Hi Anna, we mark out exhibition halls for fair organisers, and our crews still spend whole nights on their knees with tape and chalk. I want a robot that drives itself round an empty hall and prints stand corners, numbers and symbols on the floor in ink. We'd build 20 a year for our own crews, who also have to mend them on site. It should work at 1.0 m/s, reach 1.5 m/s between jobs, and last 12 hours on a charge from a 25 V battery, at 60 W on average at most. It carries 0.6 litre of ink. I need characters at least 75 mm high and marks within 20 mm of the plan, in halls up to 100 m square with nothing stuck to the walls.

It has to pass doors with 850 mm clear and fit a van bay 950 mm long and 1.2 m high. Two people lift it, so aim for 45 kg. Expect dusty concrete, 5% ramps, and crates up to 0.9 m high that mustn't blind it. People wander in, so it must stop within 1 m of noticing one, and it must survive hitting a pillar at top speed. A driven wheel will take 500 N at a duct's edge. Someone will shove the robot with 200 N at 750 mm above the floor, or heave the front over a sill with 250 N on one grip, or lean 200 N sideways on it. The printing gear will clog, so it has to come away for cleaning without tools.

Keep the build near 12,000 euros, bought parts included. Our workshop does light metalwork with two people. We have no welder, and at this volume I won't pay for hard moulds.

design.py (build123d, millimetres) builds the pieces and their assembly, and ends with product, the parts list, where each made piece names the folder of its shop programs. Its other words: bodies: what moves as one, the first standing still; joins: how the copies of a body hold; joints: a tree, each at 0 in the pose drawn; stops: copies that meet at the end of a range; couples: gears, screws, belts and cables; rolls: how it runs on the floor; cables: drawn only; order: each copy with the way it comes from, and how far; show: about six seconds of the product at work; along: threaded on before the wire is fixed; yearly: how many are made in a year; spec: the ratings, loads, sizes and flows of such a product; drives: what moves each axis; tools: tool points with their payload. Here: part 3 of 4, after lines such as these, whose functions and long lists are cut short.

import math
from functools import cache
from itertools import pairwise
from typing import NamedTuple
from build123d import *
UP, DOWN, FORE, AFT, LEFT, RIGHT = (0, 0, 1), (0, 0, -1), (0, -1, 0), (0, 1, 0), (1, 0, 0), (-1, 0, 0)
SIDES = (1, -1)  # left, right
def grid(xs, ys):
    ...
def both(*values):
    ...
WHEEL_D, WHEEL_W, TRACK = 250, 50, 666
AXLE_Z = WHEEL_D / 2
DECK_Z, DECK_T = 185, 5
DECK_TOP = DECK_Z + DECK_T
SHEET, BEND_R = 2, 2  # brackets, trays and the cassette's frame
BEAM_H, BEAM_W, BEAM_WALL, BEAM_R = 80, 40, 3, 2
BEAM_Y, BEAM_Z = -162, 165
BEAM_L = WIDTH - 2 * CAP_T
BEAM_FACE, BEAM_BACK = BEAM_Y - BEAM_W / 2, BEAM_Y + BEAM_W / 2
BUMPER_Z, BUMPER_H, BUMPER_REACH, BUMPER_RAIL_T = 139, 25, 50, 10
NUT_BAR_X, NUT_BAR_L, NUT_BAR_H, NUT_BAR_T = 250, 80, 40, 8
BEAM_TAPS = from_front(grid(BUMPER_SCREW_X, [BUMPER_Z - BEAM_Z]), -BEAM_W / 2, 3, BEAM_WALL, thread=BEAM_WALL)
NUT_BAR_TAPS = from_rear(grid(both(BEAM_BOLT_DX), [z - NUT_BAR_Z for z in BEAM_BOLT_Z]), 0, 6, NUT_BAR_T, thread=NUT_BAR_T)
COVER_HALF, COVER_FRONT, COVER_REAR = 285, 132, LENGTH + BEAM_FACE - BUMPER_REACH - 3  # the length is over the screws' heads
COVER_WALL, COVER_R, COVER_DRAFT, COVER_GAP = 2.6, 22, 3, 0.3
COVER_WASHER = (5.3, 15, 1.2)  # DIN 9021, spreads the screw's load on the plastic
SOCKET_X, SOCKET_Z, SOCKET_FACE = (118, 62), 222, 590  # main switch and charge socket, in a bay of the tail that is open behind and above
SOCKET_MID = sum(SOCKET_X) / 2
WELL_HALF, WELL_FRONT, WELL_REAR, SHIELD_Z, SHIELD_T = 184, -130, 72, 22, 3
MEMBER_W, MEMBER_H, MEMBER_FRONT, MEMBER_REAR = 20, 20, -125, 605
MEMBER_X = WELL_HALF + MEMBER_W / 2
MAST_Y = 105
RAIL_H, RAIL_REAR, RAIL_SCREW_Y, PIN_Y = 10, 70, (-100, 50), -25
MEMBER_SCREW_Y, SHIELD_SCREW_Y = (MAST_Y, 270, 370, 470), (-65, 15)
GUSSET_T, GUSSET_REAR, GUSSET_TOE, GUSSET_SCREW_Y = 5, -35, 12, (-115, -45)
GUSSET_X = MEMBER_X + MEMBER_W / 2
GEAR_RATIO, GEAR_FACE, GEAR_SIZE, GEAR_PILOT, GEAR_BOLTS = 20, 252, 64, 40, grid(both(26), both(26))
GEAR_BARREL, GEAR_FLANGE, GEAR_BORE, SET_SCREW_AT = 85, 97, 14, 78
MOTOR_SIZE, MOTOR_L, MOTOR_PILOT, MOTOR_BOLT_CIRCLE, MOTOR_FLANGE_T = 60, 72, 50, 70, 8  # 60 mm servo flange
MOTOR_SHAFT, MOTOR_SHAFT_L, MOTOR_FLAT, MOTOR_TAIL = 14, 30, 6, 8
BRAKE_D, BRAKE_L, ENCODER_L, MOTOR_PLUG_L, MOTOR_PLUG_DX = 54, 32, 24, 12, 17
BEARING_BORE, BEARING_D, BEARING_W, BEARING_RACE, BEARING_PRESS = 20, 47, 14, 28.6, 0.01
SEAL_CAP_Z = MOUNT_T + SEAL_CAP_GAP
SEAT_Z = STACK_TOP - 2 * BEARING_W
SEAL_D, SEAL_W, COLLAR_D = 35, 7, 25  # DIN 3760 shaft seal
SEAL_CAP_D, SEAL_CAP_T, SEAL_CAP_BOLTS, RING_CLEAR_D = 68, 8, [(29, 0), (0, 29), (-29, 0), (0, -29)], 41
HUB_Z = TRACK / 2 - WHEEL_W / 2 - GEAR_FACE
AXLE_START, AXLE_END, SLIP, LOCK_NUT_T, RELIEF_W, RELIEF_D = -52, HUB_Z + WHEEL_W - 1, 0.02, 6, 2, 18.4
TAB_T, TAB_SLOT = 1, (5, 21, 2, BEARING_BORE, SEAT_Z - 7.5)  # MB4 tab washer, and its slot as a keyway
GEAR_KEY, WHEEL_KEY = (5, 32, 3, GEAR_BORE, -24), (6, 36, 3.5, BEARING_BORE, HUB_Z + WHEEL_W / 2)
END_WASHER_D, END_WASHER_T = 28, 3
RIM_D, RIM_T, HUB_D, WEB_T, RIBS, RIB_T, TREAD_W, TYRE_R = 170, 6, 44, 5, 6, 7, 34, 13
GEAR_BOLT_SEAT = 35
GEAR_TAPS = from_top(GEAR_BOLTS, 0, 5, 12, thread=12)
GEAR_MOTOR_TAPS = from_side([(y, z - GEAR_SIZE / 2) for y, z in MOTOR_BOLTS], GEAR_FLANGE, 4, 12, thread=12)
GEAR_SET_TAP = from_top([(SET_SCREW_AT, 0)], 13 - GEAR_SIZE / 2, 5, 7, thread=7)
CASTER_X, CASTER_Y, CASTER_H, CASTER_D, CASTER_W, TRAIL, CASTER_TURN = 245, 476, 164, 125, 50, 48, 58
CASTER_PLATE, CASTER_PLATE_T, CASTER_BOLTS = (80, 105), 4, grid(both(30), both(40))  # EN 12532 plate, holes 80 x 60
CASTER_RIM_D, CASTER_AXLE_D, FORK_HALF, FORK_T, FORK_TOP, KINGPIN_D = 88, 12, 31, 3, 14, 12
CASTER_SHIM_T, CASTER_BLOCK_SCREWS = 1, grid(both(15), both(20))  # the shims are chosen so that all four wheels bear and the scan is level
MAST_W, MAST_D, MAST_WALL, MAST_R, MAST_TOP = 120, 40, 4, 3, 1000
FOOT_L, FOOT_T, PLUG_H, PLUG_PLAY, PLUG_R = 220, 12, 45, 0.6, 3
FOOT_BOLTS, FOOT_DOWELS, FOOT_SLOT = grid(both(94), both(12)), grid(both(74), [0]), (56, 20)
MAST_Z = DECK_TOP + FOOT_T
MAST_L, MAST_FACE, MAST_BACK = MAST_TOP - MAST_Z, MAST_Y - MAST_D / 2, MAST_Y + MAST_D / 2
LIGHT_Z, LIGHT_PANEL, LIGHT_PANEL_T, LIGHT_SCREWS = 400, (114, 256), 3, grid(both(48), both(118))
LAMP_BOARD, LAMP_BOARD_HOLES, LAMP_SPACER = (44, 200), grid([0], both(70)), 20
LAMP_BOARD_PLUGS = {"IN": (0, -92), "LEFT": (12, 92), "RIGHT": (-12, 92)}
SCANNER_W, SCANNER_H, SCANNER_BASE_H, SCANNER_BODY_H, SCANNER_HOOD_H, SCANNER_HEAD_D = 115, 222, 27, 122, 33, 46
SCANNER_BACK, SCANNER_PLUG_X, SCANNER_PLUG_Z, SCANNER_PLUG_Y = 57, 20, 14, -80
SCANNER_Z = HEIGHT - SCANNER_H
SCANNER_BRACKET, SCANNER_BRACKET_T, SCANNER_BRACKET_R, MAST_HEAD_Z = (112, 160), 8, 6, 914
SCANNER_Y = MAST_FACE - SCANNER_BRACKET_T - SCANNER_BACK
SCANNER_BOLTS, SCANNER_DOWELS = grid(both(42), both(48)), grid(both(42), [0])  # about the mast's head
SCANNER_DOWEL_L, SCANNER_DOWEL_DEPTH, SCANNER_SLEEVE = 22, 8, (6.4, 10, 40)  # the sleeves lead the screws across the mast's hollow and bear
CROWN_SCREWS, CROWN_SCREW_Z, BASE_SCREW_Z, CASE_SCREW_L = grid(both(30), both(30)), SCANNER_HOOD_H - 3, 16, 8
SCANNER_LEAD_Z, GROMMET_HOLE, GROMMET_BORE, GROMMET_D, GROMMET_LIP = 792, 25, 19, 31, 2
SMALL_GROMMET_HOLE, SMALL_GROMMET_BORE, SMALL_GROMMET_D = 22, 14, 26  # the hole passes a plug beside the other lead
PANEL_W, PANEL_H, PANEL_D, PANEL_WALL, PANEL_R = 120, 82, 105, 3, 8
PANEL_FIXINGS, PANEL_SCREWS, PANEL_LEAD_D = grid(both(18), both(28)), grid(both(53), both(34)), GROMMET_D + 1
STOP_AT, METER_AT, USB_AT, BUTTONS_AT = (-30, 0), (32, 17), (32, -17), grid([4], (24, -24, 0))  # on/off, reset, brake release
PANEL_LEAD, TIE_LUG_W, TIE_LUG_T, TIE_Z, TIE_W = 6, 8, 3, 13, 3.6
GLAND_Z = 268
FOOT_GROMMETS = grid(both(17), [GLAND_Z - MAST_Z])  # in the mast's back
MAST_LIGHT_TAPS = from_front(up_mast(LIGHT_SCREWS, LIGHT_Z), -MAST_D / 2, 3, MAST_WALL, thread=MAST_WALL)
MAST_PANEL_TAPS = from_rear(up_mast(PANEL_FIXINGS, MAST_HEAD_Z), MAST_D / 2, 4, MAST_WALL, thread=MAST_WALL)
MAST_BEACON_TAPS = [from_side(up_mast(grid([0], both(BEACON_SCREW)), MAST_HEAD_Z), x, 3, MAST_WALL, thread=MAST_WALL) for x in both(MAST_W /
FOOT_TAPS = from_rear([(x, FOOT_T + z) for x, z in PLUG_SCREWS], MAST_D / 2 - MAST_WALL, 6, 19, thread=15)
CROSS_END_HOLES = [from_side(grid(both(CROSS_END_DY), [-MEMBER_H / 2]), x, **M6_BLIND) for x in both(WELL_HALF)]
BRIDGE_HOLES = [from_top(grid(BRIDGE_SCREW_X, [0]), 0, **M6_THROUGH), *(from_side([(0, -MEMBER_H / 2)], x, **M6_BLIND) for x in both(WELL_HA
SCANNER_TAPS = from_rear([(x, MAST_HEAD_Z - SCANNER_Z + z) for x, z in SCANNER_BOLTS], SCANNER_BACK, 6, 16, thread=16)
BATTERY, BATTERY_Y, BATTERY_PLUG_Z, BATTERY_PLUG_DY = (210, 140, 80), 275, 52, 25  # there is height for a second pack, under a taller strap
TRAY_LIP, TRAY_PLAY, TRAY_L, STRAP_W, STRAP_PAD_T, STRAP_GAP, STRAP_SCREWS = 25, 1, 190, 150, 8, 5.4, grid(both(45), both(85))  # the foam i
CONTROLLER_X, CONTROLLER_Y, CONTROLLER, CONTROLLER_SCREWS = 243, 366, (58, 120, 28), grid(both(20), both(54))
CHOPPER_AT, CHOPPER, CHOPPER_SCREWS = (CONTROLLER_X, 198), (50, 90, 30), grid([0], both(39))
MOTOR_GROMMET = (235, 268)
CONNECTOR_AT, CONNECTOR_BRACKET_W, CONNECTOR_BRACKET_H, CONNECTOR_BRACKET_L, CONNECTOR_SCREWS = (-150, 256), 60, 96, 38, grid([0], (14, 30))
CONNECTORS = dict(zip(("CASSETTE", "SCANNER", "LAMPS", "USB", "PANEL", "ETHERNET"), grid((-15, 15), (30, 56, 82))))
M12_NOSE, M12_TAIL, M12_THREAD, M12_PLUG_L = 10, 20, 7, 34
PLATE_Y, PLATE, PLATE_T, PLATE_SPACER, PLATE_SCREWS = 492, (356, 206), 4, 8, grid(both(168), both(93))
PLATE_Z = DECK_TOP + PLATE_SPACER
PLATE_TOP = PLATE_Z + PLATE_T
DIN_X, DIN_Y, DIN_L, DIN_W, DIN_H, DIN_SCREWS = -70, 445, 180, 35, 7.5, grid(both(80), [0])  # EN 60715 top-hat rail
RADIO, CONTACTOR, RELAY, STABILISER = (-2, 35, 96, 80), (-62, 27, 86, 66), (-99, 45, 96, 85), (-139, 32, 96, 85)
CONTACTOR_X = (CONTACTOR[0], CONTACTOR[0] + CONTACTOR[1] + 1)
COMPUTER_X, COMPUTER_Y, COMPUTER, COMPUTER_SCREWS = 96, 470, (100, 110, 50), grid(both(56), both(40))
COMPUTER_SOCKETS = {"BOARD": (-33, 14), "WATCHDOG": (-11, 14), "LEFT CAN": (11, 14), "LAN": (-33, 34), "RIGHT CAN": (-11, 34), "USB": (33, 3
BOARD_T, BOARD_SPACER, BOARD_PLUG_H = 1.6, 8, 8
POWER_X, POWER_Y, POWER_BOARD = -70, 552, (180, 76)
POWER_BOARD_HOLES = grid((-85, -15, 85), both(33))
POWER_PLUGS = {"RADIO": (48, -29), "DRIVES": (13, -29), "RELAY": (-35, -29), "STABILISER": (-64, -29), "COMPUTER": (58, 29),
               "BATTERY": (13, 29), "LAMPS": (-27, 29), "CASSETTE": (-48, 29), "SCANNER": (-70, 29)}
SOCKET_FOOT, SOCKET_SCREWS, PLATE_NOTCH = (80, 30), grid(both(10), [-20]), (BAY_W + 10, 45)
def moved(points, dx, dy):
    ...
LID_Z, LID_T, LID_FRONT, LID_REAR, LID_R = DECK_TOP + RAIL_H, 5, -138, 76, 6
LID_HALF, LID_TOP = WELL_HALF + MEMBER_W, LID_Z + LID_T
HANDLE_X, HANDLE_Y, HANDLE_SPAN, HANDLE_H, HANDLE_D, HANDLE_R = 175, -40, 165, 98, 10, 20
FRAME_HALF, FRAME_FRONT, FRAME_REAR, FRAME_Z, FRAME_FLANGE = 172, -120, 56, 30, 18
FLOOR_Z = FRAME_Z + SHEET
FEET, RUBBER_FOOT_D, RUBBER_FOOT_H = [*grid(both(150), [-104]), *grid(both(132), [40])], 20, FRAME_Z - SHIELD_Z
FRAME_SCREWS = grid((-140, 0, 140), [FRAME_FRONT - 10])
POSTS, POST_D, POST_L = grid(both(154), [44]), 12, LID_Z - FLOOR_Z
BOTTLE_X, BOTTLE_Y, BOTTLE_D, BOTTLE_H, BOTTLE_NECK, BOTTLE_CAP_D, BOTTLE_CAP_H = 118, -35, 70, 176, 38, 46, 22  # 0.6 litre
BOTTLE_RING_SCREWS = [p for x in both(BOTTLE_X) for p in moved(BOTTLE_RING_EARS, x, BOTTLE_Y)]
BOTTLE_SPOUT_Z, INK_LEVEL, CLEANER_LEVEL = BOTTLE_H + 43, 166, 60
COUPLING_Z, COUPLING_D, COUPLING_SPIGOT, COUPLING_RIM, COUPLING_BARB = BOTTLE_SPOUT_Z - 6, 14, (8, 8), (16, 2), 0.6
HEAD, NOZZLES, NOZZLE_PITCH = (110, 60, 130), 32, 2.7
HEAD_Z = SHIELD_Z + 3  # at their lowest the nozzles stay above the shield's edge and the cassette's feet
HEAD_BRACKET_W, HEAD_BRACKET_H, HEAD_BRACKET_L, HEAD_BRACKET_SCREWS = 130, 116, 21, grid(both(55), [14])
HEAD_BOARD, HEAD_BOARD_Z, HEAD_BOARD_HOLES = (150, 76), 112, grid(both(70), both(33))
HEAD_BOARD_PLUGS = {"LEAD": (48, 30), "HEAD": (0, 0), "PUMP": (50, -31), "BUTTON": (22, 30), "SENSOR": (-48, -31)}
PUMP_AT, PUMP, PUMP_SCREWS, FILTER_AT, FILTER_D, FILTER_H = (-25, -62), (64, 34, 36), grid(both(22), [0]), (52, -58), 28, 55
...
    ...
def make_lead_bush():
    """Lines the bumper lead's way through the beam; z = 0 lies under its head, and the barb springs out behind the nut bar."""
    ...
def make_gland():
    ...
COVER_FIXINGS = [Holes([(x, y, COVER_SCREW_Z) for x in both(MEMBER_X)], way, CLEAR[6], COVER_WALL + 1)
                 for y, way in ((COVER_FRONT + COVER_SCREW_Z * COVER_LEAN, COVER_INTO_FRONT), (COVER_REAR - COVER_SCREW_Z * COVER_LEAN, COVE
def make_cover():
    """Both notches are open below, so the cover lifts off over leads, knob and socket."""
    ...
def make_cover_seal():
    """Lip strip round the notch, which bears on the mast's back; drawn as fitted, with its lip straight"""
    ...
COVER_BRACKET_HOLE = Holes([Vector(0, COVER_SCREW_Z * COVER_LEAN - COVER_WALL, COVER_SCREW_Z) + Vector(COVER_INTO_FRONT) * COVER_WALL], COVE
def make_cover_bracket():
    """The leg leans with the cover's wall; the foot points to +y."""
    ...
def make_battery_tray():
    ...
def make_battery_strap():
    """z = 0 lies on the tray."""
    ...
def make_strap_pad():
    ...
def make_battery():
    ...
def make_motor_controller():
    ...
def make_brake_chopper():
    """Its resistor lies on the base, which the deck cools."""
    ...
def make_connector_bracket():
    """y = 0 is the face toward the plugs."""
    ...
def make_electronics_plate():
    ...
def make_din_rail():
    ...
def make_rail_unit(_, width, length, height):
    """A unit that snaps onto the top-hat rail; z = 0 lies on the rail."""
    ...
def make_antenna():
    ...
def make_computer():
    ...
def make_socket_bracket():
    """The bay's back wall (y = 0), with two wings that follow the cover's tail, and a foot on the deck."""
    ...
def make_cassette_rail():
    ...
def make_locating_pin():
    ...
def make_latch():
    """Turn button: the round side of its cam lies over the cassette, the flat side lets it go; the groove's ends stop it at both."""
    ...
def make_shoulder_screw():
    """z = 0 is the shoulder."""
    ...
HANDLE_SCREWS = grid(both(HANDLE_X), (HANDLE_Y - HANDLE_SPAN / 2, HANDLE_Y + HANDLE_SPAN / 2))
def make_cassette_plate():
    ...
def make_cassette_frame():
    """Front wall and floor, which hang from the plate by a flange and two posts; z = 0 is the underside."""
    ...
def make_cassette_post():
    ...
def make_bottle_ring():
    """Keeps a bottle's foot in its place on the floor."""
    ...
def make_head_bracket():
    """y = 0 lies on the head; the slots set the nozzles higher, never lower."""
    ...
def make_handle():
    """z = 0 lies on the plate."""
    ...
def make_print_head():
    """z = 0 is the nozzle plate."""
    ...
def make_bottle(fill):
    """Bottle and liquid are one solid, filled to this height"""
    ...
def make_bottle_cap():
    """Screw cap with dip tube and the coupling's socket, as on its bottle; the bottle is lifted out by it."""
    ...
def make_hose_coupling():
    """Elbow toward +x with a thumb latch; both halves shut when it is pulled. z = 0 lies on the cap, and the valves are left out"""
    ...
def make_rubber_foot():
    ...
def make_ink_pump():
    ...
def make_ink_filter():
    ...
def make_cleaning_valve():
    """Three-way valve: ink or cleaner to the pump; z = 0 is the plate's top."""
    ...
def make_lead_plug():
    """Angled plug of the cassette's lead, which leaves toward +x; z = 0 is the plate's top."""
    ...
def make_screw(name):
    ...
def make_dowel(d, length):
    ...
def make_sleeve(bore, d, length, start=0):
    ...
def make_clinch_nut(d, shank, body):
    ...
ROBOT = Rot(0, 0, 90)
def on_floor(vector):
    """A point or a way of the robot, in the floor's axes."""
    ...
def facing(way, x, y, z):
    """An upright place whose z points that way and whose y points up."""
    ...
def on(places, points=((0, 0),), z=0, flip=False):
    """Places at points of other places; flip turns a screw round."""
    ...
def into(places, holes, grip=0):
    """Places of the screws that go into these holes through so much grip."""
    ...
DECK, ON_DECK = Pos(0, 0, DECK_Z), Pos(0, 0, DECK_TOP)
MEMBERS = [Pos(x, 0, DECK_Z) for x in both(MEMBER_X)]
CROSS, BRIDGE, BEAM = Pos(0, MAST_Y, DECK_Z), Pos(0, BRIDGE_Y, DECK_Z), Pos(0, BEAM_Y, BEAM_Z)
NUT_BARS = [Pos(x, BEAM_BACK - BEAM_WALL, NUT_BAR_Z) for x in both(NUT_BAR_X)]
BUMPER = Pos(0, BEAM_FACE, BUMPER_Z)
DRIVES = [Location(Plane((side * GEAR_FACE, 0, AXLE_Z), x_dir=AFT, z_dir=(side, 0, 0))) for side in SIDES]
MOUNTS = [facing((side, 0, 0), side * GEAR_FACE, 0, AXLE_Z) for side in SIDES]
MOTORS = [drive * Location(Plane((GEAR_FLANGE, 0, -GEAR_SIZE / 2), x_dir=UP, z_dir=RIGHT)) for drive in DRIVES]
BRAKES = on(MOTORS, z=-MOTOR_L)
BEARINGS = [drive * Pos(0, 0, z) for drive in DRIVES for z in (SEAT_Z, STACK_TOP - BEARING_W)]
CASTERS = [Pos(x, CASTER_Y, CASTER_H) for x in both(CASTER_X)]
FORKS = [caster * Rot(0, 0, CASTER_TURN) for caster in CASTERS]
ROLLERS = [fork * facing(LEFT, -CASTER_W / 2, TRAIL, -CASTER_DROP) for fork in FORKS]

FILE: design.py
FOOT, MAST, SCANNER = Pos(0, MAST_Y, DECK_TOP), Pos(0, MAST_Y, MAST_Z), Pos(0, SCANNER_Y, SCANNER_Z)
SCANNER_TOP = SCANNER * Pos(0, 0, SCANNER_BASE_H + SCANNER_BODY_H)

SCANNER_CASE_SCREWS = on(SCANNER_TOP, CROWN_SCREWS, CROWN_SCREW_Z) + [facing((side, 0, 0), side * SCANNER_W / 2, SCANNER_Y, SCANNER_Z + BASE_SCREW_Z) for side in SIDES]
SCANNER_BRACKET_AT = facing(AFT, 0, MAST_FACE - SCANNER_BRACKET_T, MAST_HEAD_Z)
SCANNER_PLUGS = [facing(FORE, x, SCANNER_Y - SCANNER_W / 2, SCANNER_Z + SCANNER_PLUG_Z) for x in both(SCANNER_PLUG_X)]
LIGHT, LAMPS = facing(FORE, 0, MAST_FACE, LIGHT_Z), facing(FORE, 0, MAST_BACK - MAST_WALL - LAMP_SPACER, LIGHT_Z)
BEACONS = [facing((side, 0, 0), side * MAST_W / 2, MAST_Y, MAST_HEAD_Z) for side in SIDES]
PANEL = facing(AFT, 0, MAST_BACK, MAST_HEAD_Z)
PANEL_FACE = PANEL * Pos(0, 0, PANEL_D + SHEET)
COVER_BRACKETS = [Pos(x, y, DECK_TOP) * Rot(0, 0, turn) for y, turn in ((COVER_FRONT + COVER_WALL, 0), (COVER_REAR - COVER_WALL, 180)) for x in both(MEMBER_X)]
TRAY, CONTROLLERS = Pos(0, BATTERY_Y, DECK_TOP), [Pos(x, CONTROLLER_Y, DECK_TOP) for x in both(CONTROLLER_X)]
PLATE_AT, DIN, COMPUTER_AT = Pos(0, PLATE_Y, PLATE_Z), Pos(DIN_X, DIN_Y, PLATE_TOP), Pos(COMPUTER_X, COMPUTER_Y, PLATE_TOP)
POWER = Pos(POWER_X, POWER_Y, PLATE_TOP + BOARD_SPACER)
SOCKET_BRACKET, SOCKETS = Pos(SOCKET_MID, SOCKET_FACE, DECK_TOP), [facing(AFT, x, SOCKET_FACE, SOCKET_Z) for x in SOCKET_X]
CHOPPER_ON_DECK, CONNECTOR_BRACKET = Pos(*CHOPPER_AT, DECK_TOP), Pos(*CONNECTOR_AT, DECK_TOP)
CONNECTOR_FACE = facing(FORE, *CONNECTOR_AT, DECK_TOP)
UNIT_Z = PLATE_TOP + DIN_H
RAILS, LATCHES = [Pos(x, 0, DECK_TOP) for x in both(MEMBER_X)], [Pos(x, y, DECK_TOP) * Rot(0, 0, 180 * (x > 0)) for x, y in LATCH_AT]
ON_LID, FLOOR, HEAD_AT = Pos(0, 0, LID_TOP), Pos(0, 0, FLOOR_Z), Pos(0, 0, HEAD_Z)
HEAD_BRACKET = Pos(0, HEAD[1] / 2, FLOOR_Z)
HEAD_BOARD_AT = facing(AFT, 0, FRAME_FRONT + BOARD_SPACER, HEAD_BOARD_Z)
BOTTLES = [Pos(side * BOTTLE_X, BOTTLE_Y, FLOOR_Z) * Rot(0, 0, 90 + side * 90) for side in SIDES]
LEAD_PLUG = Pos(*LEAD_SOCKET_AT, LID_TOP) * Rot(0, 0, LEAD_PLUG_TURN)

# Every screw but those of the scanner's case, with its size and its places. Those in metal are set with threadlocker, which only the wheel screws list as a join
SCREWS = {
    "Deck screw": ("ISO7380 M6x16", on(ON_DECK, DECK_SCREWS)),
    "Frame screw": ("ISO4762 M6x30", [p for holes in CROSS_END_HOLES for p in into(CROSS, holes, MEMBER_W)] + [p for holes in BRIDGE_HOLES[1:] for p in into(BRIDGE, holes, MEMBER_W)]),
    "Rail screw": ("ISO4762 M6x20", on(ON_DECK, RAIL_SCREWS, RAIL_H - RAIL_HOLES[1].depth)),
    "Beam screw": ("ISO4762 M6x16", into(NUT_BARS, NUT_BAR_TAPS, BEAM_WALL + DECK_T)),
    "Gusset screw": ("ISO4762 M6x20", [facing((side, 0, 0), side * (GUSSET_X + GUSSET_T), y, DECK_Z - MEMBER_H / 2) for side in SIDES for y in GUSSET_SCREW_Y]),
    "Bumper screw": ("ISO7380 M3x6", into(BEAM, BEAM_TAPS, 2)),
    "Shield screw": ("ISO7380 M5x12", [facing((-side, 0, 0), side * (WELL_HALF - SHIELD_T), y, DECK_Z - MEMBER_H / 2) for side in SIDES for y in SHIELD_SCREW_Y]),
    "Gearbox screw": ("ISO4762 M5x45", into(DRIVES, GEAR_TAPS, GEAR_BOLT_SEAT)),
    "Seal cap screw": ("ISO7380 M4x16", on(MOUNTS, SEAL_CAP_BOLTS, SEAL_CAP_Z + SEAL_CAP_T)),
    "Motor screw": ("ISO4762 M4x16", into(DRIVES, GEAR_MOTOR_TAPS, MOTOR_FLANGE_T)),
    "Set screw": ("ISO4026 M5x8", into(DRIVES, GEAR_SET_TAP, 1)),
    "Mount screw": ("ISO7380 M6x16", on(ON_DECK, DRIVE_SCREWS)),
    "Wheel screw": ("ISO7380 M8x20", on(DRIVES, z=HUB_Z + WHEEL_W + END_WASHER_T)),
    "Block screw": ("ISO7380 M6x16", on(ON_DECK, BLOCK_SCREWS)),
    "Caster bolt": ("ISO4017 M8x16", on(CASTERS, CASTER_BOLTS, -CASTER_PLATE_T, True)),
    "Foot screw": ("ISO4762 M8x35", on(FOOT, FOOT_BOLTS, FOOT_T)),
    "Mast screw": ("ISO7380 M6x16", into(FOOT, FOOT_TAPS, MAST_WALL)),
    "Scanner screw": ("ISO4762 M6x65", into(SCANNER, SCANNER_TAPS, SCANNER_BRACKET_T + MAST_WALL + SCANNER_SLEEVE[2])),
    "Lamp board screw": ("ISO4762 M3x25", on(LAMPS, LAMP_BOARD_HOLES, BOARD_T)),
    "Mast panel screw": ("ISO7380 M3x8", into(MAST, MAST_LIGHT_TAPS, LIGHT_PANEL_T)),
    "Warning lamp screw": ("ISO4762 M3x8", [p for holes in MAST_BEACON_TAPS for p in into(MAST, holes, 4)]),
    "Housing screw": ("ISO7380 M4x8", into(MAST, MAST_PANEL_TAPS, PANEL_WALL + 1)),
    "Panel screw": ("ISO7380 M3x8", on(PANEL_FACE, PANEL_SCREWS)),
    "Bracket screw": ("ISO7380 M6x16", on(ON_DECK, BRACKET_SCREWS, SHEET)),
    "Cover screw": ("ISO7380 M5x10", [p for holes in COVER_FIXINGS for p in into(ON_DECK, holes, COVER_WASHER[2])]),
    "Strap screw": ("ISO7380 M4x10", into(DECK, DECK_STRAP_TAPS, 2 * SHEET)),
    "Controller screw": ("ISO7380 M4x8", into(DECK, DECK_CONTROLLER_TAPS, 3)),
    "Chopper screw": ("ISO7380 M4x8", on(CHOPPER_ON_DECK, CHOPPER_SCREWS, 3)),
    "Connector bracket screw": ("ISO7380 M4x8", on(CONNECTOR_BRACKET, CONNECTOR_SCREWS, SHEET)),
    "Plate screw": ("ISO4762 M4x16", into(DECK, DECK_PLATE_TAPS, PLATE_SPACER + PLATE_T)),
    "DIN rail screw": ("ISO7380 M4x6", on(DIN, DIN_SCREWS, 1)),
    "Computer screw": ("ISO7380 M4x8", on(COMPUTER_AT, COMPUTER_SCREWS, 2)),
    "Socket bracket screw": ("ISO7380 M4x8", on(SOCKET_BRACKET, SOCKET_SCREWS, SHEET)),
    "Power board screw": ("ISO4762 M3x16", on(POWER, POWER_BOARD_HOLES, BOARD_T)),
    "Cassette screw": ("ISO7380 M4x10", on(ON_LID, FRAME_SCREWS)),
    "Post screw": ("ISO7380 M4x12", on(FLOOR, POSTS, -SHEET, True) + on(ON_LID, POSTS)),
    "Handle screw": ("ISO4762 M6x16", on(ON_LID, HANDLE_SCREWS, -LID_T, True)),
    "Head screw": ("ISO7380 M4x10", into(HEAD_AT, HEAD_TAPS, SHEET)),
    "Floor screw": ("ISO7380 M4x8", on(FLOOR, [*moved(HEAD_BRACKET_SCREWS, 0, HEAD[1] / 2), *BOTTLE_RING_SCREWS], -SHEET, True)),
    "Pump screw": ("ISO7380 M4x10", on(FLOOR, [*moved(PUMP_SCREWS, *PUMP_AT), FILTER_AT], -SHEET, True)),
    "Head board screw": ("ISO4762 M3x8", on(HEAD_BOARD_AT, HEAD_BOARD_HOLES, BOARD_T)),
}


def screws(name):
    size, places = SCREWS[name]
    return copies(make_screw(size), places)


def copies(piece, places):
    return [ROBOT * place * piece for place in places]


if __name__ == "__main__":
    panel_nut, small_nut, clinch_nut = make_nut(22, 26, 4), make_nut(16, 19, 4), make_clinch_nut(4, 5.4, 7.9)
    socket, button = make_panel_unit(22, PANEL_UNIT_L, 28, 4, 8), make_panel_unit(16, PANEL_UNIT_L, 19, 3)
    assembly = Compound(children=[
        ROBOT * DECK * make_deck(),  # Deck-1
        *copies(make_side_member(), MEMBERS),  # Side member
        ROBOT * CROSS * make_cross_member(),  # Cross member-1
        ROBOT * BRIDGE * make_caster_bridge(),  # Caster bridge-1
        ROBOT * BEAM * make_front_beam(),  # Front beam-1
        *copies(make_nut_bar(), NUT_BARS),  # Nut bar
        *copies(make_beam_gusset(), [facing(LEFT, x, 0, DECK_Z) for x in (GUSSET_X, -GUSSET_X - GUSSET_T)]),  # Beam gusset
        *copies(make_tube_cap(BEAM_W, BEAM_H, BEAM_WALL, BEAM_R), [facing((side, 0, 0), side * BEAM_L / 2, BEAM_Y, BEAM_Z) for side in SIDES]),  # Beam cap
        ROBOT * BUMPER * make_bumper_rail(),  # Bumper rail-1
        ROBOT * BUMPER * make_bumper(),  # Bumper-1
        ROBOT * Pos(0, 0, SHIELD_Z) * make_shield(),  # Shield-1
        *copies(make_grommet(GROMMET_HOLE, GROMMET_BORE, GROMMET_D, DECK_T), on(DECK, DECK_GROMMETS)),  # Deck grommet
        ROBOT * facing(AFT, NUT_BAR_X, BEAM_BACK + DECK_T, BUMPER_Z) * make_lead_bush(),  # Lead bush-1
        *screws("Deck screw"),  # Deck screw
        *screws("Frame screw"),  # Frame screw
        *screws("Beam screw"),  # Beam screw
        *screws("Gusset screw"),  # Gusset screw
        *screws("Bumper screw"),  # Bumper screw
        *screws("Shield screw"),  # Shield screw

        *copies(make_drive_mount(), MOUNTS),  # Drive mount
        *copies(make_dowel(6, 16), on(ON_DECK, DRIVE_DOWELS, -16)),  # Mount dowel
        *copies(make_axle(), DRIVES),  # Axle
        *copies(make_sleeve(BEARING_BORE, BEARING_RACE, BEARING_W), BEARINGS),  # Inner ring
        *copies(make_ring(BEARING_RACE + 0.6, BEARING_D, BEARING_W), BEARINGS),  # Outer ring
        *copies(make_lock_nut(), on(DRIVES, z=SEAT_Z - TAB_T - LOCK_NUT_T)),  # Lock nut
        *copies(make_tab_washer(), on(DRIVES, z=SEAT_Z - TAB_T)),  # Tab washer
        *copies(make_seal_cap(), on(MOUNTS, z=SEAL_CAP_Z)),  # Seal cap
        *copies(make_shaft_seal(), on(MOUNTS, z=SEAL_CAP_Z + SEAL_CAP_T - SEAL_W)),  # Shaft seal
        *copies(make_key(*GEAR_KEY), DRIVES),  # Gearbox key
        *copies(make_key(*WHEEL_KEY), DRIVES),  # Wheel key
        *copies(make_wheel_centre(), on(DRIVES, z=HUB_Z)),  # Wheel centre
        *copies(make_tyre(RIM_D, WHEEL_D, WHEEL_W, TREAD_W, TYRE_R), on(DRIVES, z=HUB_Z)),  # Tyre
        *copies(make_end_washer(), on(DRIVES, z=HUB_Z + WHEEL_W)),  # End washer
        *copies(make_gearbox(), DRIVES),  # Gearbox
        *copies(make_gearbox_output(), DRIVES),  # Gearbox output
        *copies(make_gearbox_input(), DRIVES),  # Gearbox input
        *copies(make_motor(), MOTORS),  # Motor
        *copies(make_motor_rotor(), MOTORS),  # Motor rotor
        *copies(make_brake(), BRAKES),  # Brake
        *copies(make_brake_lever(), BRAKES),  # Brake lever
        *copies(make_sleeve(MOTOR_TAIL, 44, 7), on(MOTORS, z=-MOTOR_L - 9)),  # Brake disc
        *copies(make_encoder(), on(MOTORS, z=-MOTOR_L - BRAKE_L)),  # Encoder
        *copies(make_sleeve(MOTOR_TAIL, 36, 2), on(MOTORS, z=-MOTOR_L - BRAKE_L - 11)),  # Code disc
        *screws("Gearbox screw"),  # Gearbox screw
        *screws("Seal cap screw"),  # Seal cap screw
        *screws("Motor screw"),  # Motor screw
        *screws("Set screw"),  # Set screw
        *screws("Mount screw"),  # Mount screw
        *screws("Wheel screw"),  # Wheel screw

        *copies(make_caster_block(), on(CASTERS, z=CASTER_SHIM_T)),  # Caster block
        *copies(make_caster_shim(), CASTERS),  # Caster shim
        *copies(make_caster_plate(), CASTERS),  # Caster plate
        *copies(make_caster_fork(), FORKS),  # Caster fork
        *copies(make_caster_seal(), FORKS),  # Caster seal
        *copies(make_caster_centre(), ROLLERS),  # Caster centre
        *copies(make_tyre(CASTER_RIM_D, CASTER_D, CASTER_W, TREAD_W, TYRE_R), ROLLERS),  # Caster tread
        *screws("Block screw"),  # Block screw
        *screws("Caster bolt"),  # Caster bolt

        ROBOT * FOOT * make_mast_foot(),  # Mast foot-1
        *copies(make_dowel(6, 16), on(FOOT, FOOT_DOWELS, -DECK_T)),  # Foot dowel
        ROBOT * MAST * make_mast(),  # Mast-1
        ROBOT * Pos(0, MAST_Y, MAST_TOP) * make_tube_cap(MAST_W, MAST_D, MAST_WALL, MAST_R),  # Mast cap-1
        ROBOT * LIGHT * make_mast_panel(),  # Mast panel-1
        ROBOT * LAMPS * make_lamp_board(),  # Lamp board-1
        *copies(make_sleeve(3.2, 6, LAMP_SPACER), on(LAMPS, LAMP_BOARD_HOLES, -LAMP_SPACER)),  # Lamp spacer
        ROBOT * SCANNER_BRACKET_AT * make_scanner_bracket(),  # Scanner bracket-1
        *copies(make_dowel(6, SCANNER_DOWEL_L), on(SCANNER_BRACKET_AT, SCANNER_DOWELS, -SCANNER_DOWEL_DEPTH)),  # Scanner dowel
        *copies(make_sleeve(*SCANNER_SLEEVE), on(SCANNER_BRACKET_AT, SCANNER_BOLTS, SCANNER_BRACKET_T + MAST_WALL)),  # Scanner sleeve
        ROBOT * SCANNER * make_scanner(),  # Scanner-1
        ROBOT * SCANNER * make_scanner_base(),  # Scanner base-1
        *copies(make_scanner_plug(), SCANNER_PLUGS),  # Scanner plug
        ROBOT * SCANNER_TOP * make_scanner_hood(),  # Scanner hood-1
        ROBOT * SCANNER_TOP * make_scanner_head(),  # Scanner head-1
        *copies(make_screw(f"ISO7380 M4x{CASE_SCREW_L}"), SCANNER_CASE_SCREWS),  # Scanner case screw
        ROBOT * facing(FORE, 0, MAST_FACE + MAST_WALL, SCANNER_LEAD_Z) * make_grommet(SMALL_GROMMET_HOLE, SMALL_GROMMET_BORE, SMALL_GROMMET_D, MAST_WALL),  # Mast grommet-1
        ROBOT * PANEL * Pos(0, 0, -MAST_WALL) * make_grommet(GROMMET_HOLE, GROMMET_BORE, GROMMET_D, MAST_WALL),  # Panel grommet-1
        *copies(make_grommet(GROMMET_HOLE, GROMMET_BORE, GROMMET_D, MAST_WALL), on(facing(AFT, 0, MAST_BACK - MAST_WALL, MAST_Z), FOOT_GROMMETS)),  # Foot grommet
        ROBOT * facing(RIGHT, -MAST_W / 2, MAST_Y, GLAND_Z) * make_gland(),  # Gland-1
        *copies(make_warning_lamp(), BEACONS),  # Warning lamp
        *copies(make_lamp_lens(), BEACONS),  # Lamp lens
        ROBOT * PANEL * make_panel_housing(),  # Panel housing-1
        ROBOT * PANEL * make_cable_tie(),  # Cable tie-1
        *copies(make_sleeve(3, 4, 6, -6), on(PANEL, PANEL_SCREWS, PANEL_D)),  # Panel insert
        ROBOT * PANEL * Pos(0, 0, PANEL_D) * make_panel_plate(),  # Panel plate-1
        ROBOT * PANEL_FACE * Pos(*STOP_AT) * make_panel_unit(22, PANEL_UNIT_L, 38, 10),  # Stop button-1
        ROBOT * PANEL_FACE * Pos(*STOP_AT) * make_stop_cap(),  # Stop cap-1
        ROBOT * PANEL_FACE * Pos(*METER_AT) * make_panel_unit(22, PANEL_UNIT_L, 28, 8),  # Voltmeter-1
        ROBOT * PANEL_FACE * Pos(*USB_AT) * socket,  # USB socket-1
        *copies(button, on(PANEL_FACE, BUTTONS_AT)),  # Panel button
        *screws("Foot screw"),  # Foot screw
        *screws("Mast screw"),  # Mast screw
        *screws("Scanner screw"),  # Scanner screw
        *screws("Lamp board screw"),  # Lamp board screw
        *screws("Mast panel screw"),  # Mast panel screw
        *screws("Warning lamp screw"),  # Warning lamp screw
        *screws("Housing screw"),  # Housing screw
        *screws("Panel screw"),  # Panel screw

        ROBOT * ON_DECK * make_cover(),  # Cover-1
        ROBOT * ON_DECK * make_cover_seal(),  # Cover seal-1
        *copies(make_cover_bracket(), COVER_BRACKETS),  # Cover bracket
        *copies(make_clinch_nut(5, 6.4, 8.7), [p * Rot(180, 0, 0) for p in into(COVER_BRACKETS, COVER_BRACKET_HOLE, -SHEET)]),  # Cover nut
        *copies(make_sleeve(*COVER_WASHER), [p for holes in COVER_FIXINGS for p in into(ON_DECK, holes)]),  # Cover washer
        ROBOT * TRAY * make_battery_tray(),  # Battery tray-1
        ROBOT * TRAY * Pos(0, 0, SHEET) * make_battery(),  # Battery-1
        ROBOT * TRAY * Pos(0, 0, SHEET + BATTERY[2] + STRAP_GAP - STRAP_PAD_T) * make_strap_pad(),  # Strap pad-1
        ROBOT * TRAY * Pos(0, 0, SHEET) * make_battery_strap(),  # Battery strap-1
        *copies(make_motor_controller(), CONTROLLERS),  # Motor controller
        ROBOT * CHOPPER_ON_DECK * make_brake_chopper(),  # Brake chopper-1
        ROBOT * CONNECTOR_BRACKET * make_connector_bracket(),  # Connector bracket-1
        *copies(make_mast_socket(), on(CONNECTOR_FACE, CONNECTORS.values())),  # Mast socket
        *copies(make_mast_plug(), on(CONNECTOR_FACE, CONNECTORS.values(), M12_NOSE)),  # Mast plug
        ROBOT * PLATE_AT * make_electronics_plate(),  # Electronics plate-1
        *copies(make_sleeve(4.3, 10, PLATE_SPACER), on(PLATE_AT, PLATE_SCREWS, -PLATE_SPACER)),  # Plate spacer
        ROBOT * DIN * make_din_rail(),  # DIN rail-1

        ROBOT * Pos(RADIO[0], DIN_Y, UNIT_Z) * make_rail_unit(*RADIO),  # Radio-1
        ROBOT * Pos(RADIO[0], DIN_Y - 15, UNIT_Z + RADIO[3]) * make_antenna(),  # Antenna-1
        *copies(make_rail_unit(*CONTACTOR), [Pos(x, DIN_Y, UNIT_Z) for x in CONTACTOR_X]),  # Contactor
        ROBOT * Pos(RELAY[0], DIN_Y, UNIT_Z) * make_rail_unit(*RELAY),  # Safety relay-1
        ROBOT * Pos(STABILISER[0], DIN_Y, UNIT_Z) * make_rail_unit(*STABILISER),  # Stabiliser-1
        ROBOT * COMPUTER_AT * make_computer(),  # Computer-1
        ROBOT * POWER * make_power_board(),  # Power board-1
        *copies(make_sleeve(3.2, 6, BOARD_SPACER), on(POWER, POWER_BOARD_HOLES, -BOARD_SPACER)),  # Board spacer
        ROBOT * SOCKET_BRACKET * make_socket_bracket(),  # Socket bracket-1
        ROBOT * SOCKETS[0] * make_main_switch(),  # Main switch-1
        ROBOT * SOCKETS[0] * Pos(0, 0, 4) * make_switch_knob(),  # Switch knob-1
        ROBOT * SOCKETS[1] * socket,  # Charge socket-1
        *screws("Bracket screw"),  # Bracket screw
        *screws("Cover screw"),  # Cover screw
        *screws("Strap screw"),  # Strap screw
        *screws("Controller screw"),  # Controller screw
        *screws("Chopper screw"),  # Chopper screw
        *screws("Connector bracket screw"),  # Connector bracket screw
        *screws("Plate screw"),  # Plate screw
        *screws("DIN rail screw"),  # DIN rail screw
        *screws("Computer screw"),  # Computer screw
        *screws("Socket bracket screw"),  # Socket bracket screw
        *screws("Power board screw"),  # Power board screw

        *copies(make_cassette_rail(), RAILS),  # Cassette rail
        *copies(make_locating_pin(), on(RAILS, [(0, PIN_Y)], RAIL_H)),  # Locating pin
        *copies(make_latch(), LATCHES),  # Latch
        *copies(make_sleeve(8.2, FRICTION_D, FRICTION_T), LATCHES),  # Friction washer
        *copies(make_sleeve(*LATCH_WASHER), on(LATCHES, z=LATCH_SEAT)),  # Latch washer
        *copies(make_dowel(STOP_PIN_D, STOP_PIN_L), on(DECK, STOP_PINS)),  # Stop pin
        *copies(make_shoulder_screw(), LATCHES),  # Latch pivot
        *copies(make_nut(6, 10, 5.2), on(LATCHES, z=-DECK_T, flip=True)),  # Latch nut
        ROBOT * Pos(0, 0, LID_Z) * make_cassette_plate(),  # Cassette plate-1
        ROBOT * Pos(0, 0, FRAME_Z) * make_cassette_frame(),  # Cassette frame-1
        *copies(make_cassette_post(), on(FLOOR, POSTS)),  # Cassette post
        *copies(make_rubber_foot(), on(FLOOR, FEET, -SHEET)),  # Cassette foot
        *copies(make_handle(), on(ON_LID, grid(both(HANDLE_X), [HANDLE_Y]))),  # Handle
        ROBOT * HEAD_BRACKET * make_head_bracket(),  # Head bracket-1
        *copies(clinch_nut, on(ON_LID, FRAME_SCREWS, -LID_T - SHEET, True) + on(HEAD_BRACKET, HEAD_BRACKET_SCREWS, SHEET)),  # Clinch nut
        ROBOT * HEAD_AT * make_print_head(),  # Print head-1
        ROBOT * HEAD_BOARD_AT * make_head_board(),  # Head board-1
        *copies(make_sleeve(3, 4.2, BOARD_SPACER), on(HEAD_BOARD_AT, HEAD_BOARD_HOLES, -BOARD_SPACER)),  # Standoff
        *copies(make_bottle_ring(), BOTTLES),  # Bottle ring
        *copies(make_sleeve(4, 5, 6, -6), on(FLOOR, BOTTLE_RING_SCREWS, flip=True)),  # Ring insert
        ROBOT * BOTTLES[0] * make_bottle(INK_LEVEL),  # Ink bottle-1
        ROBOT * BOTTLES[1] * make_bottle(CLEANER_LEVEL),  # Cleaner bottle-1
        *copies(make_bottle_cap(), BOTTLES),  # Bottle cap
        *copies(make_hose_coupling(), on(BOTTLES, z=COUPLING_Z)),  # Hose coupling
        ROBOT * FLOOR * Pos(*PUMP_AT) * make_ink_pump(),  # Ink pump-1
        ROBOT * FLOOR * Pos(*FILTER_AT) * make_ink_filter(),  # Ink filter-1
        ROBOT * ON_LID * Pos(*VALVE_AT) * make_cleaning_valve(),  # Cleaning valve-1
        ROBOT * ON_LID * Pos(*CLEAN_AT) * button,  # Cleaning button-1
        ROBOT * ON_LID * Pos(*LEAD_SOCKET_AT) * socket,  # Lead socket-1
        ROBOT * LEAD_PLUG * make_lead_plug(),  # Lead plug-1
        *copies(panel_nut, on(PANEL_FACE, (STOP_AT, METER_AT, USB_AT), -SHEET, True) + on(SOCKETS, z=-SHEET, flip=True) + on(ON_LID, [LEAD_SOCKET_AT], -LID_T, True)),  # Panel nut
        *copies(small_nut, on(PANEL_FACE, BUTTONS_AT, -SHEET, True) + on(ON_LID, (VALVE_AT, CLEAN_AT), -LID_T, True) + on(CONNECTOR_FACE, CONNECTORS.values(), -SHEET, True)),  # Small panel nut
        *screws("Rail screw"),  # Rail screw
        *screws("Cassette screw"),  # Cassette screw
        *screws("Post screw"),  # Post screw
        *screws("Handle screw"),  # Handle screw
        *screws("Head screw"),  # Head screw
        *screws("Floor screw"),  # Floor screw
        *screws("Pump screw"),  # Pump screw
        *screws("Head board screw"),  # Head board screw
    ])


# ================================================================ wiring and hoses
def route(d, finish, *corners, body="frame"):
    """A cable through corners (x, y, z) or (x, y, z, radius); the least radius is a little over three diameters."""
    points, radii = [Vector(*c[:3]) for c in corners], [c[3] if len(c) > 3 else 3.2 * d for c in corners]
    ways = [(b - a).normalized() for a, b in pairwise(points)]
    marks = [(points[0], ways[0])]
    for point, r, (before, after) in zip(points[1:], radii[1:], pairwise(ways)):
        reach = r * math.tan(math.radians(before.get_angle(after)) / 2)
        marks += [(point - before * reach, before), (point + after * reach, after)]
    marks.append((points[-1], ways[-1]))
    marks = [m for m, following in pairwise(marks) if (m[0] - following[0]).length > 1] + marks[-1:]
    return {"d": d, "finish": finish, "through": [[body, on_floor(p), on_floor(way)] for p, way in marks]}


def spot(place, x=0, y=0, z=0):
    return tuple((place * Pos(x, y, z)).position)


def board_plug(place, at, out):
    """From a board's plug, so far straight out."""
    return [spot(place, *at, BOARD_T + BOARD_PLUG_H), spot(place, *at, BOARD_T + BOARD_PLUG_H + out)]


def power_plug(name, z, dx=0, dy=0):
    return board_plug(POWER, *moved([POWER_PLUGS[name]], dx, dy), z - spot(POWER, z=BOARD_T + BOARD_PLUG_H)[2])


def terminal(unit, z, lane, dx=0):
    """From a rail unit's terminal out to the lane that runs before or behind the rail."""
    return [(unit[0] + dx, DIN_Y + math.copysign(unit[2] / 2, lane - DIN_Y), z), (unit[0] + dx, lane, z)]


def computer_socket(name, lane):
    x, z = COMPUTER_SOCKETS[name]
    return [(COMPUTER_X + x, COMPUTER_Y - COMPUTER[1] / 2 - 4, PLATE_TOP + z), (COMPUTER_X + x, lane, PLATE_TOP + z)]


def controller_plug(side, end, dx, z):
    """From a controller's plug, the front one (end -1) or the rear one, up to z."""
    x, y = side * (CONTROLLER_X + dx), CONTROLLER_Y + end * (CONTROLLER[1] / 2 - 20)
    return [(x, y, DECK_TOP + CONTROLLER[2]), (x, y, z)]


def out_of_mast(name, x, lane):
    """Out of the mast's back at x, along a lane under the cover, and into its plug."""
    px, tail, pz = spot(CONNECTOR_FACE, *CONNECTORS[name], M12_NOSE + M12_PLUG_L)
    return [(x, lane, GLAND_Z), (px, lane, pz), (px, tail, pz)]


def mast_socket(name, y, dx=0):
    """From the tail of a mast lead's socket back to y."""
    x, tail, z = spot(CONNECTOR_FACE, *CONNECTORS[name], -M12_TAIL)
    return [(x + dx, tail, z), (x + dx, y, z)]


def scanner_lead(side, name, down, lane):
    """The loop from a scanner plug back into the mast, and down it at the place down."""
    x, z, tip = side * SCANNER_PLUG_X, SCANNER_Z + SCANNER_PLUG_Z, SCANNER_Y + SCANNER_PLUG_Y
    return route(6, WHITE_LEAD, (x, tip, z), (x, tip - 32 - 4 * side, z, 20), (x, tip - 24 - 4 * side, SCANNER_LEAD_Z - 8, 34), (side * 3.2, MAST_FACE - 40, SCANNER_LEAD_Z, 150),
                 (side * 3.2, MAST_LANE + 2, SCANNER_LEAD_Z), (down, MAST_LANE, SCANNER_LEAD_Z - 80), (down, MAST_LANE, GLAND_Z), *out_of_mast(name, down, lane))


def through_deck(side, dx, dy, high):
    """Up through a motor grommet, from under the deck to the height high."""
    return [(side * (MOTOR_GROMMET[0] + dx), MOTOR_GROMMET[1] + dy, z) for z in (UNDER_DECK, high)]


def motor_plug(side, dx, dy):
    """From a plug on the encoder's cap back to below the grommet."""
    x = side * (GEAR_FACE - GEAR_SIZE / 2 + dx)
    return [(x, GEAR_FLANGE + MOTOR_L + BRAKE_L + ENCODER_L + MOTOR_PLUG_L, AXLE_Z), (x, MOTOR_GROMMET[1] + dy, AXLE_Z)]


def drive_leads(side):
    """Phases, encoder and power end at the controller; torque-off and brake come from the safety relay."""
    return [*(route(d, finish, *motor_plug(side, dx, 4), *through_deck(side, up, 4, 246), *controller_plug(side, -1, dx, 246)[::-1])
              for d, finish, dx, up in ((7, ORANGE_LEAD, MOTOR_PLUG_DX, 3.5), (6, GREEN_LEAD, -MOTOR_PLUG_DX, -4))),
            route(4, BLUE_LEAD, *motor_plug(side, 0, -5.5), *through_deck(side, -3, -5.5, 266), (side * 150, 380, 266), *terminal(RELAY, 266, 380, side * 16)[::-1]),
            route(4, YELLOW_LEAD, *terminal(RELAY, 260, 382, side * 16), (side * 190, 382, 260), *controller_plug(side, 1, 0, 260)[::-1]),
            route(4, RED_LEAD, *terminal(SECOND_CONTACTOR, 226, FRONT_LANE, side * 6), (side * 185, FRONT_LANE, 226), *controller_plug(side, 1, -10, 252)[::-1]),
            route(4, BLACK_LEAD, *power_plug("DRIVES", 266 - 2 * side, -POLE, 2.1 * side), (side * 190, REAR_LANE + 2.1 * side, 266 - 2 * side), *controller_plug(side, 1, 10, 268)[::-1])]


def panel_jumper(a, b):
    """A loop behind the panel's face, from one unit to another."""
    return route(3, BLACK_LEAD, *(spot(PANEL_FACE, *at, -PANEL_UNIT_L - out) for at, out in ((a, 0), (a, 11), (b, 11), (b, 0))))


BLACK_LEAD, GREY_LEAD, RED_LEAD, ORANGE_LEAD, GREEN_LEAD = "black rubber", "grey plastic", "red plastic", "orange plastic", "green plastic"
YELLOW_LEAD, BLUE_LEAD, WHITE_LEAD, BROWN_LEAD, HOSE = "yellow plastic", "blue plastic", "#e6e2dc plastic", "#3c1c10 plastic", "#f1e8d8 plastic"
MAST_LANE, FRONT_LANE, REAR_LANE, UNDER_DECK = MAST_Y + 2, 372, POWER_Y + POWER_PLUGS["DRIVES"][1], 168
SECOND_CONTACTOR = (CONTACTOR_X[1], *CONTACTOR[1:])
BATTERY_LOAD, BATTERY_CHARGE = (spot(TRAY, BATTERY[0] / 2 + 12, dy, SHEET + BATTERY_PLUG_Z) for dy in both(BATTERY_PLUG_DY))
BATTERY_RETURN, POLE = spot(TRAY, BATTERY[0] / 2 + 12, BATTERY_PLUG_DY + 7, SHEET + BATTERY_PLUG_Z), 3.6  # half the pitch of an XT60 plug
SWITCH_Y, PANEL_BACK = SOCKET_FACE - PANEL_UNIT_L + 6, MAST_BACK + PANEL_D + SHEET - PANEL_UNIT_L
VALVE_PORT_Z, PUMP_PORT, FILTER_PORT_Z = LID_TOP - 25, (PUMP_AT[0] + PUMP[0] / 2 - 14, FLOOR_Z + PUMP[2] + 8), FLOOR_Z + FILTER_H + 8

# Rails (the pack gives 21 to 29.4 V; red and black leads are single cores of 4 or 2.5 mm2, all other cables hold both poles)
#   25 V battery, 32 Ah, 30 A: plus - main switch - power board (30 A main fuse), minus straight to the board; the grey charge lead goes to the pack's BMS
#   25 V drives, 25 A fuse, 22 A peak: power board - two contactors in series - both motor controllers (15 A peak each); a black return from each;
#     the chopper on this link burns the braking power (310 W at most) from 31 V if pack or main switch opens; all else on the pack's voltage bears 60 V
#   24 V stabilised, 5 A, fed through 7.5 A: stabiliser - power board - scanner (2 A fuse, 1.5 A at start), cassette (2 A fuse, 1.2 A),
#     safety relay with coils, brakes and the controllers' logic (1 A), and lamps (0.4 A) on a third 2 A fuse
#   12 V, 2 A: converter on the power board - computer (1.2 A peak) and radio (0.4 A peak)
# Mean watts at work: drives 15, scanner 12, computer 10, relay and coils 5, converters' loss 4, brakes held off 3, radio 3, printing 3, flashing lamps 1.5;
#   56.5 W in all, and the working light adds 3 W while it is on; 95% of 800 Wh last 12.7 h at 60 W
# Stop circuit
#   inputs of the relay: stop button (two channels), reset and release button by the black mast lead; the scanner's two safety outputs, the bumper
#     and the computer's watchdog by yellow leads; the contactors' mirror contacts and the brake levers' switches in its feedback loop
#   its contacts cut, all at once: both brake coils (blue leads), both controllers' STO inputs, both contactors' coils and the cassette's 24 V;
#     the yellow STO leads also carry the controllers' logic supply, which stays on, so CAN and the encoders' counts are kept
#   from 1.5 m/s down a 5% ramp the robot stops in 0.81 m (scanner 0.25 s, relay and brakes 0.08 s, then 3.6 m/s2), inside the scanner's protective field of 1 m;
#     in its warning field of 2 m the computer slows to 0.3 m/s; the bumper is for what lies under the scan
#   on reset the relay first charges the controllers through 50 ohms on the power board for 0.3 s (thin red lead), then closes the contactors
#   to push it: with the drives cut, the release button feeds the brakes alone while it is held; with no power, each brake has its lever
# Loads and inputs
#   motors (5.5 A, 11 A peak): orange leads from their controller; encoders: green leads to it; speeds come from the computer by CAN; brakes 0.3 A each
#   spare cores of the black mast lead go on from the relay's terminals: on/off to the computer, the voltmeter to the battery (1 A fuse on the power board)
#   scanner: white leads, one with supply and safety outputs, one with Ethernet through the radio's switch; USB socket: to the computer
#   working light and warning lamps: an output of the power board each, through the lamp board
#   print head, pump, pressure sensor, cleaning button: head board, fed by the brown lead (24 V, RS-485, trigger); no fan
#   the six mast leads are finished ones, unplugged beside the battery; their plugs pass the mast's holes, and the slit grommets go on after them
# Ink: either bottle - valved coupling - three-way valve - pump - filter with damper - head; the hoses' push-in fittings are left out
CABLES = [
    # battery and drives
    route(5, RED_LEAD, BATTERY_LOAD, (172, *BATTERY_LOAD[1:]), (172, SWITCH_Y, SOCKET_Z), (SOCKET_X[0] + 9.5, SWITCH_Y, SOCKET_Z)),
    route(5, RED_LEAD, (SOCKET_X[0] - 9.5, SWITCH_Y, SOCKET_Z), (97, SWITCH_Y, SOCKET_Z), (70, SWITCH_Y, 254), *power_plug("BATTERY", 254, POLE)[::-1]),
    route(5, BLACK_LEAD, BATTERY_RETURN, (164, *BATTERY_RETURN[1:]), (164, 552, 240), (120, 556, 262), *power_plug("BATTERY", 262, -POLE)[::-1]),
    route(5, GREY_LEAD, BATTERY_CHARGE, (160, *BATTERY_CHARGE[1:]), (160, 330, 284), (SOCKET_X[1], 420, 284), (SOCKET_X[1], 539, 274), (SOCKET_X[1], 539, SOCKET_Z),
          (SOCKET_X[1], SOCKET_FACE - PANEL_UNIT_L, SOCKET_Z)),
    route(5, RED_LEAD, power_plug("DRIVES", 244, POLE)[0], *terminal(CONTACTOR, 244, REAR_LANE, 8.6)[::-1]),
    route(4.3, RED_LEAD, *terminal(CONTACTOR, 228, 504), *terminal(SECOND_CONTACTOR, 228, 504)[::-1]),
    *drive_leads(1), *drive_leads(-1),
    route(4, RED_LEAD, *controller_plug(1, 1, 18, 256), *(spot(CHOPPER_ON_DECK, 17, 22, z) for z in (66, CHOPPER[2]))),
    route(4, BLACK_LEAD, *controller_plug(1, 1, 22.5, 262), *(spot(CHOPPER_ON_DECK, 17, 12, z) for z in (72, CHOPPER[2]))),
    route(4, GREY_LEAD, *computer_socket("LEFT CAN", 392), (165, 392, 216), *controller_plug(1, 1, -20, 244)[::-1]),
    route(4, GREY_LEAD, *computer_socket("RIGHT CAN", 362), (-150, 362, 236), (-190, 392, 240), *controller_plug(-1, 1, -20, 240)[::-1]),
    # supplies and signals on the electronics plate
    route(4, BLACK_LEAD, *power_plug("RADIO", 250), *terminal(RADIO, 250, 508, 6)[::-1]),
    route(6, BLACK_LEAD, power_plug("RELAY", 255)[0], *terminal(RELAY, 255, REAR_LANE, -6)[::-1]),
    route(6, BLACK_LEAD, power_plug("STABILISER", 255)[0], *terminal(STABILISER, 255, REAR_LANE, 5)[::-1]),
    route(5, BLACK_LEAD, *power_plug("COMPUTER", 243), (26, 520, 243), (26, 390, 216), *computer_socket("BOARD", 390)[::-1]),
    route(5, GREEN_LEAD, *computer_socket("LAN", 379), *terminal(RADIO, 236, 379)[::-1]),
    # stop circuit
    route(4, YELLOW_LEAD, *terminal(RELAY, 248, 383, 10), *terminal(CONTACTOR, 248, 383)[::-1]),
    route(4, YELLOW_LEAD, *terminal(RELAY, 242, 383, 10), *terminal(SECOND_CONTACTOR, 242, 383)[::-1]),
    route(3, RED_LEAD, *terminal(RELAY, 234, 383, 10), *terminal(SECOND_CONTACTOR, 234, 383, -6)[::-1]),
    route(4, YELLOW_LEAD, *computer_socket("WATCHDOG", FRONT_LANE), *terminal(RELAY, 216, FRONT_LANE)[::-1]),
    route(4, YELLOW_LEAD, (NUT_BAR_X, BEAM_FACE - 5, BUMPER_Z), (NUT_BAR_X, -110, BUMPER_Z), (MOTOR_GROMMET[0] + 3, -60, UNDER_DECK), *through_deck(1, 3, -5.5, 260),
          (166, FRONT_LANE, 260), *terminal(RELAY, 260, FRONT_LANE, 8)[::-1]),
    # from the sockets of the mast's leads
    route(4, WHITE_LEAD, *mast_socket("SCANNER", 535, -3), *power_plug("SCANNER", 246)[::-1]),
    route(4, YELLOW_LEAD, *mast_socket("SCANNER", 300, 3), *terminal(RELAY, 246, 380, -18)[::-1]),
    route(6, WHITE_LEAD, *mast_socket("ETHERNET", 290), (-135, 364, 254), *terminal(RADIO, 254, 364)[::-1]),
    route(6, BLACK_LEAD, *mast_socket("PANEL", 300), *terminal(RELAY, 246, 380, -7)[::-1]),
    route(4, GREY_LEAD, *mast_socket("USB", 354), *computer_socket("USB", 354)[::-1]),
    route(4, BLACK_LEAD, *mast_socket("LAMPS", 410), (-165, 535, 254), *power_plug("LAMPS", 254)[::-1]),
    route(5, BROWN_LEAD, *mast_socket("CASSETTE", 400), (-165, 535, 238), *power_plug("CASSETTE", 238)[::-1]),
    # in the mast
    scanner_lead(-1, "SCANNER", -17, 157), scanner_lead(1, "ETHERNET", 11.5, 171),
    route(PANEL_LEAD, BLACK_LEAD, spot(PANEL_FACE, *STOP_AT, -PANEL_UNIT_L), (-STOP_AT[0], PANEL_BACK - 10, MAST_HEAD_Z), (2.5, MAST_BACK + 27, MAST_HEAD_Z), (2.5, MAST_Y - 2, MAST_HEAD_Z),
          (18, MAST_Y - 2, MAST_HEAD_Z - 100), (18, MAST_LANE, 600), (18, MAST_LANE, GLAND_Z), *out_of_mast("PANEL", 18, 178)),
    route(4, GREY_LEAD, spot(PANEL_FACE, *USB_AT, -PANEL_UNIT_L), (-USB_AT[0], PANEL_BACK - 10, MAST_HEAD_Z + USB_AT[1]), (-2.8, MAST_BACK + 27, MAST_HEAD_Z), (-2.8, MAST_Y + 7, MAST_HEAD_Z),
          (23.5, MAST_Y + 11, MAST_HEAD_Z - 110), (23.5, MAST_Y + 11, 600), (23.5, MAST_LANE, GLAND_Z), *out_of_mast("USB", 23.5, 185)),
    *(panel_jumper(a, b) for a, b in ((BUTTONS_AT[0], (STOP_AT[0], 7)), (BUTTONS_AT[1], (STOP_AT[0], -7)), (METER_AT, (8, 24)), (BUTTONS_AT[2], (8, -24)))),
    route(4, BLACK_LEAD, spot(LAMPS, *LAMP_BOARD_PLUGS["IN"], BOARD_T + 3), (-11, MAST_Y - 8.6, GLAND_Z), *out_of_mast("LAMPS", -11, 164)),
    *(route(3, BLACK_LEAD, spot(LAMPS, *LAMP_BOARD_PLUGS[name], BOARD_T + 3), spot(LAMPS, LAMP_BOARD_PLUGS[name][0], 125, BOARD_T + 3), (side * 50, MAST_Y, 600),
            (side * 50, MAST_Y, MAST_HEAD_Z), (side * MAST_W / 2, MAST_Y, MAST_HEAD_Z)) for name, side in zip(("LEFT", "RIGHT"), SIDES)),
    route(5, BROWN_LEAD, spot(LEAD_PLUG, 26, 0, LEAD_PLUG_H), (*spot(LEAD_PLUG, 95, 0, LEAD_PLUG_H), 60), (-282, 92, 285, 27), (-185, 100, 340, 64), (-112, MAST_Y, GLAND_Z, 55),
          (-23, MAST_Y, GLAND_Z), *out_of_mast("CASSETTE", -23, 150)),
    # in the cassette
    route(5, BLACK_LEAD, (*LEAD_SOCKET_AT, LID_TOP - PANEL_UNIT_L), (*LEAD_SOCKET_AT, 150), (-70, 20, 150), (-70, -50, 150), *board_plug(HEAD_BOARD_AT, HEAD_BOARD_PLUGS["LEAD"], 22)[::-1], body="cassette"),
    route(2, GREY_LEAD, *board_plug(HEAD_BOARD_AT, HEAD_BOARD_PLUGS["HEAD"], 12), (-30, -60, 172), (-30, -10, 172), (-30, -10, HEAD_Z + HEAD[2] + 8), body="cassette"),
    route(3, BLACK_LEAD, board_plug(HEAD_BOARD_AT, HEAD_BOARD_PLUGS["PUMP"], 0)[0], (-HEAD_BOARD_PLUGS["PUMP"][0], PUMP_AT[1], 81), (-HEAD_BOARD_PLUGS["PUMP"][0], PUMP_AT[1], FLOOR_Z + 34), body="cassette"),
    route(3, BLACK_LEAD, *board_plug(HEAD_BOARD_AT, HEAD_BOARD_PLUGS["SENSOR"], 31), body="cassette"),
    route(3, BLACK_LEAD, *board_plug(HEAD_BOARD_AT, HEAD_BOARD_PLUGS["BUTTON"], 16), (*CLEAN_AT, 155), (*CLEAN_AT, LID_TOP - PANEL_UNIT_L), body="cassette"),
    route(5, HOSE, spot(BOTTLES[1], 18, 0, BOTTLE_SPOUT_Z), spot(BOTTLES[1], 30, 0, BOTTLE_SPOUT_Z), (-25, -52, VALVE_PORT_Z), (20, VALVE_AT[1], VALVE_PORT_Z),
          (VALVE_AT[0] - 6.5, VALVE_AT[1], VALVE_PORT_Z), body="cassette"),
    route(5, HOSE, spot(BOTTLES[0], 18, 0, BOTTLE_SPOUT_Z), spot(BOTTLES[0], 28, 0, BOTTLE_SPOUT_Z), (70, -35, 224), (-10, -35, 224), (-10, -35, VALVE_PORT_Z), (VALVE_AT[0], -45, VALVE_PORT_Z),
          (VALVE_AT[0], VALVE_AT[1] + 6.5, VALVE_PORT_Z), body="cassette"),
    route(5, HOSE, (*VALVE_AT, LID_TOP - 34), (*VALVE_AT, 145), (PUMP_PORT[0], PUMP_AT[1] - 9, 105), (PUMP_PORT[0], PUMP_AT[1] - 9, PUMP_PORT[1]), body="cassette"),
    route(5, HOSE, (PUMP_PORT[0], PUMP_AT[1] + 9, PUMP_PORT[1]), (PUMP_PORT[0], PUMP_AT[1] + 9, 116), (FILTER_AT[0] - 7, FILTER_AT[1], 116), (FILTER_AT[0] - 7, FILTER_AT[1], FILTER_PORT_Z), body="cassette"),
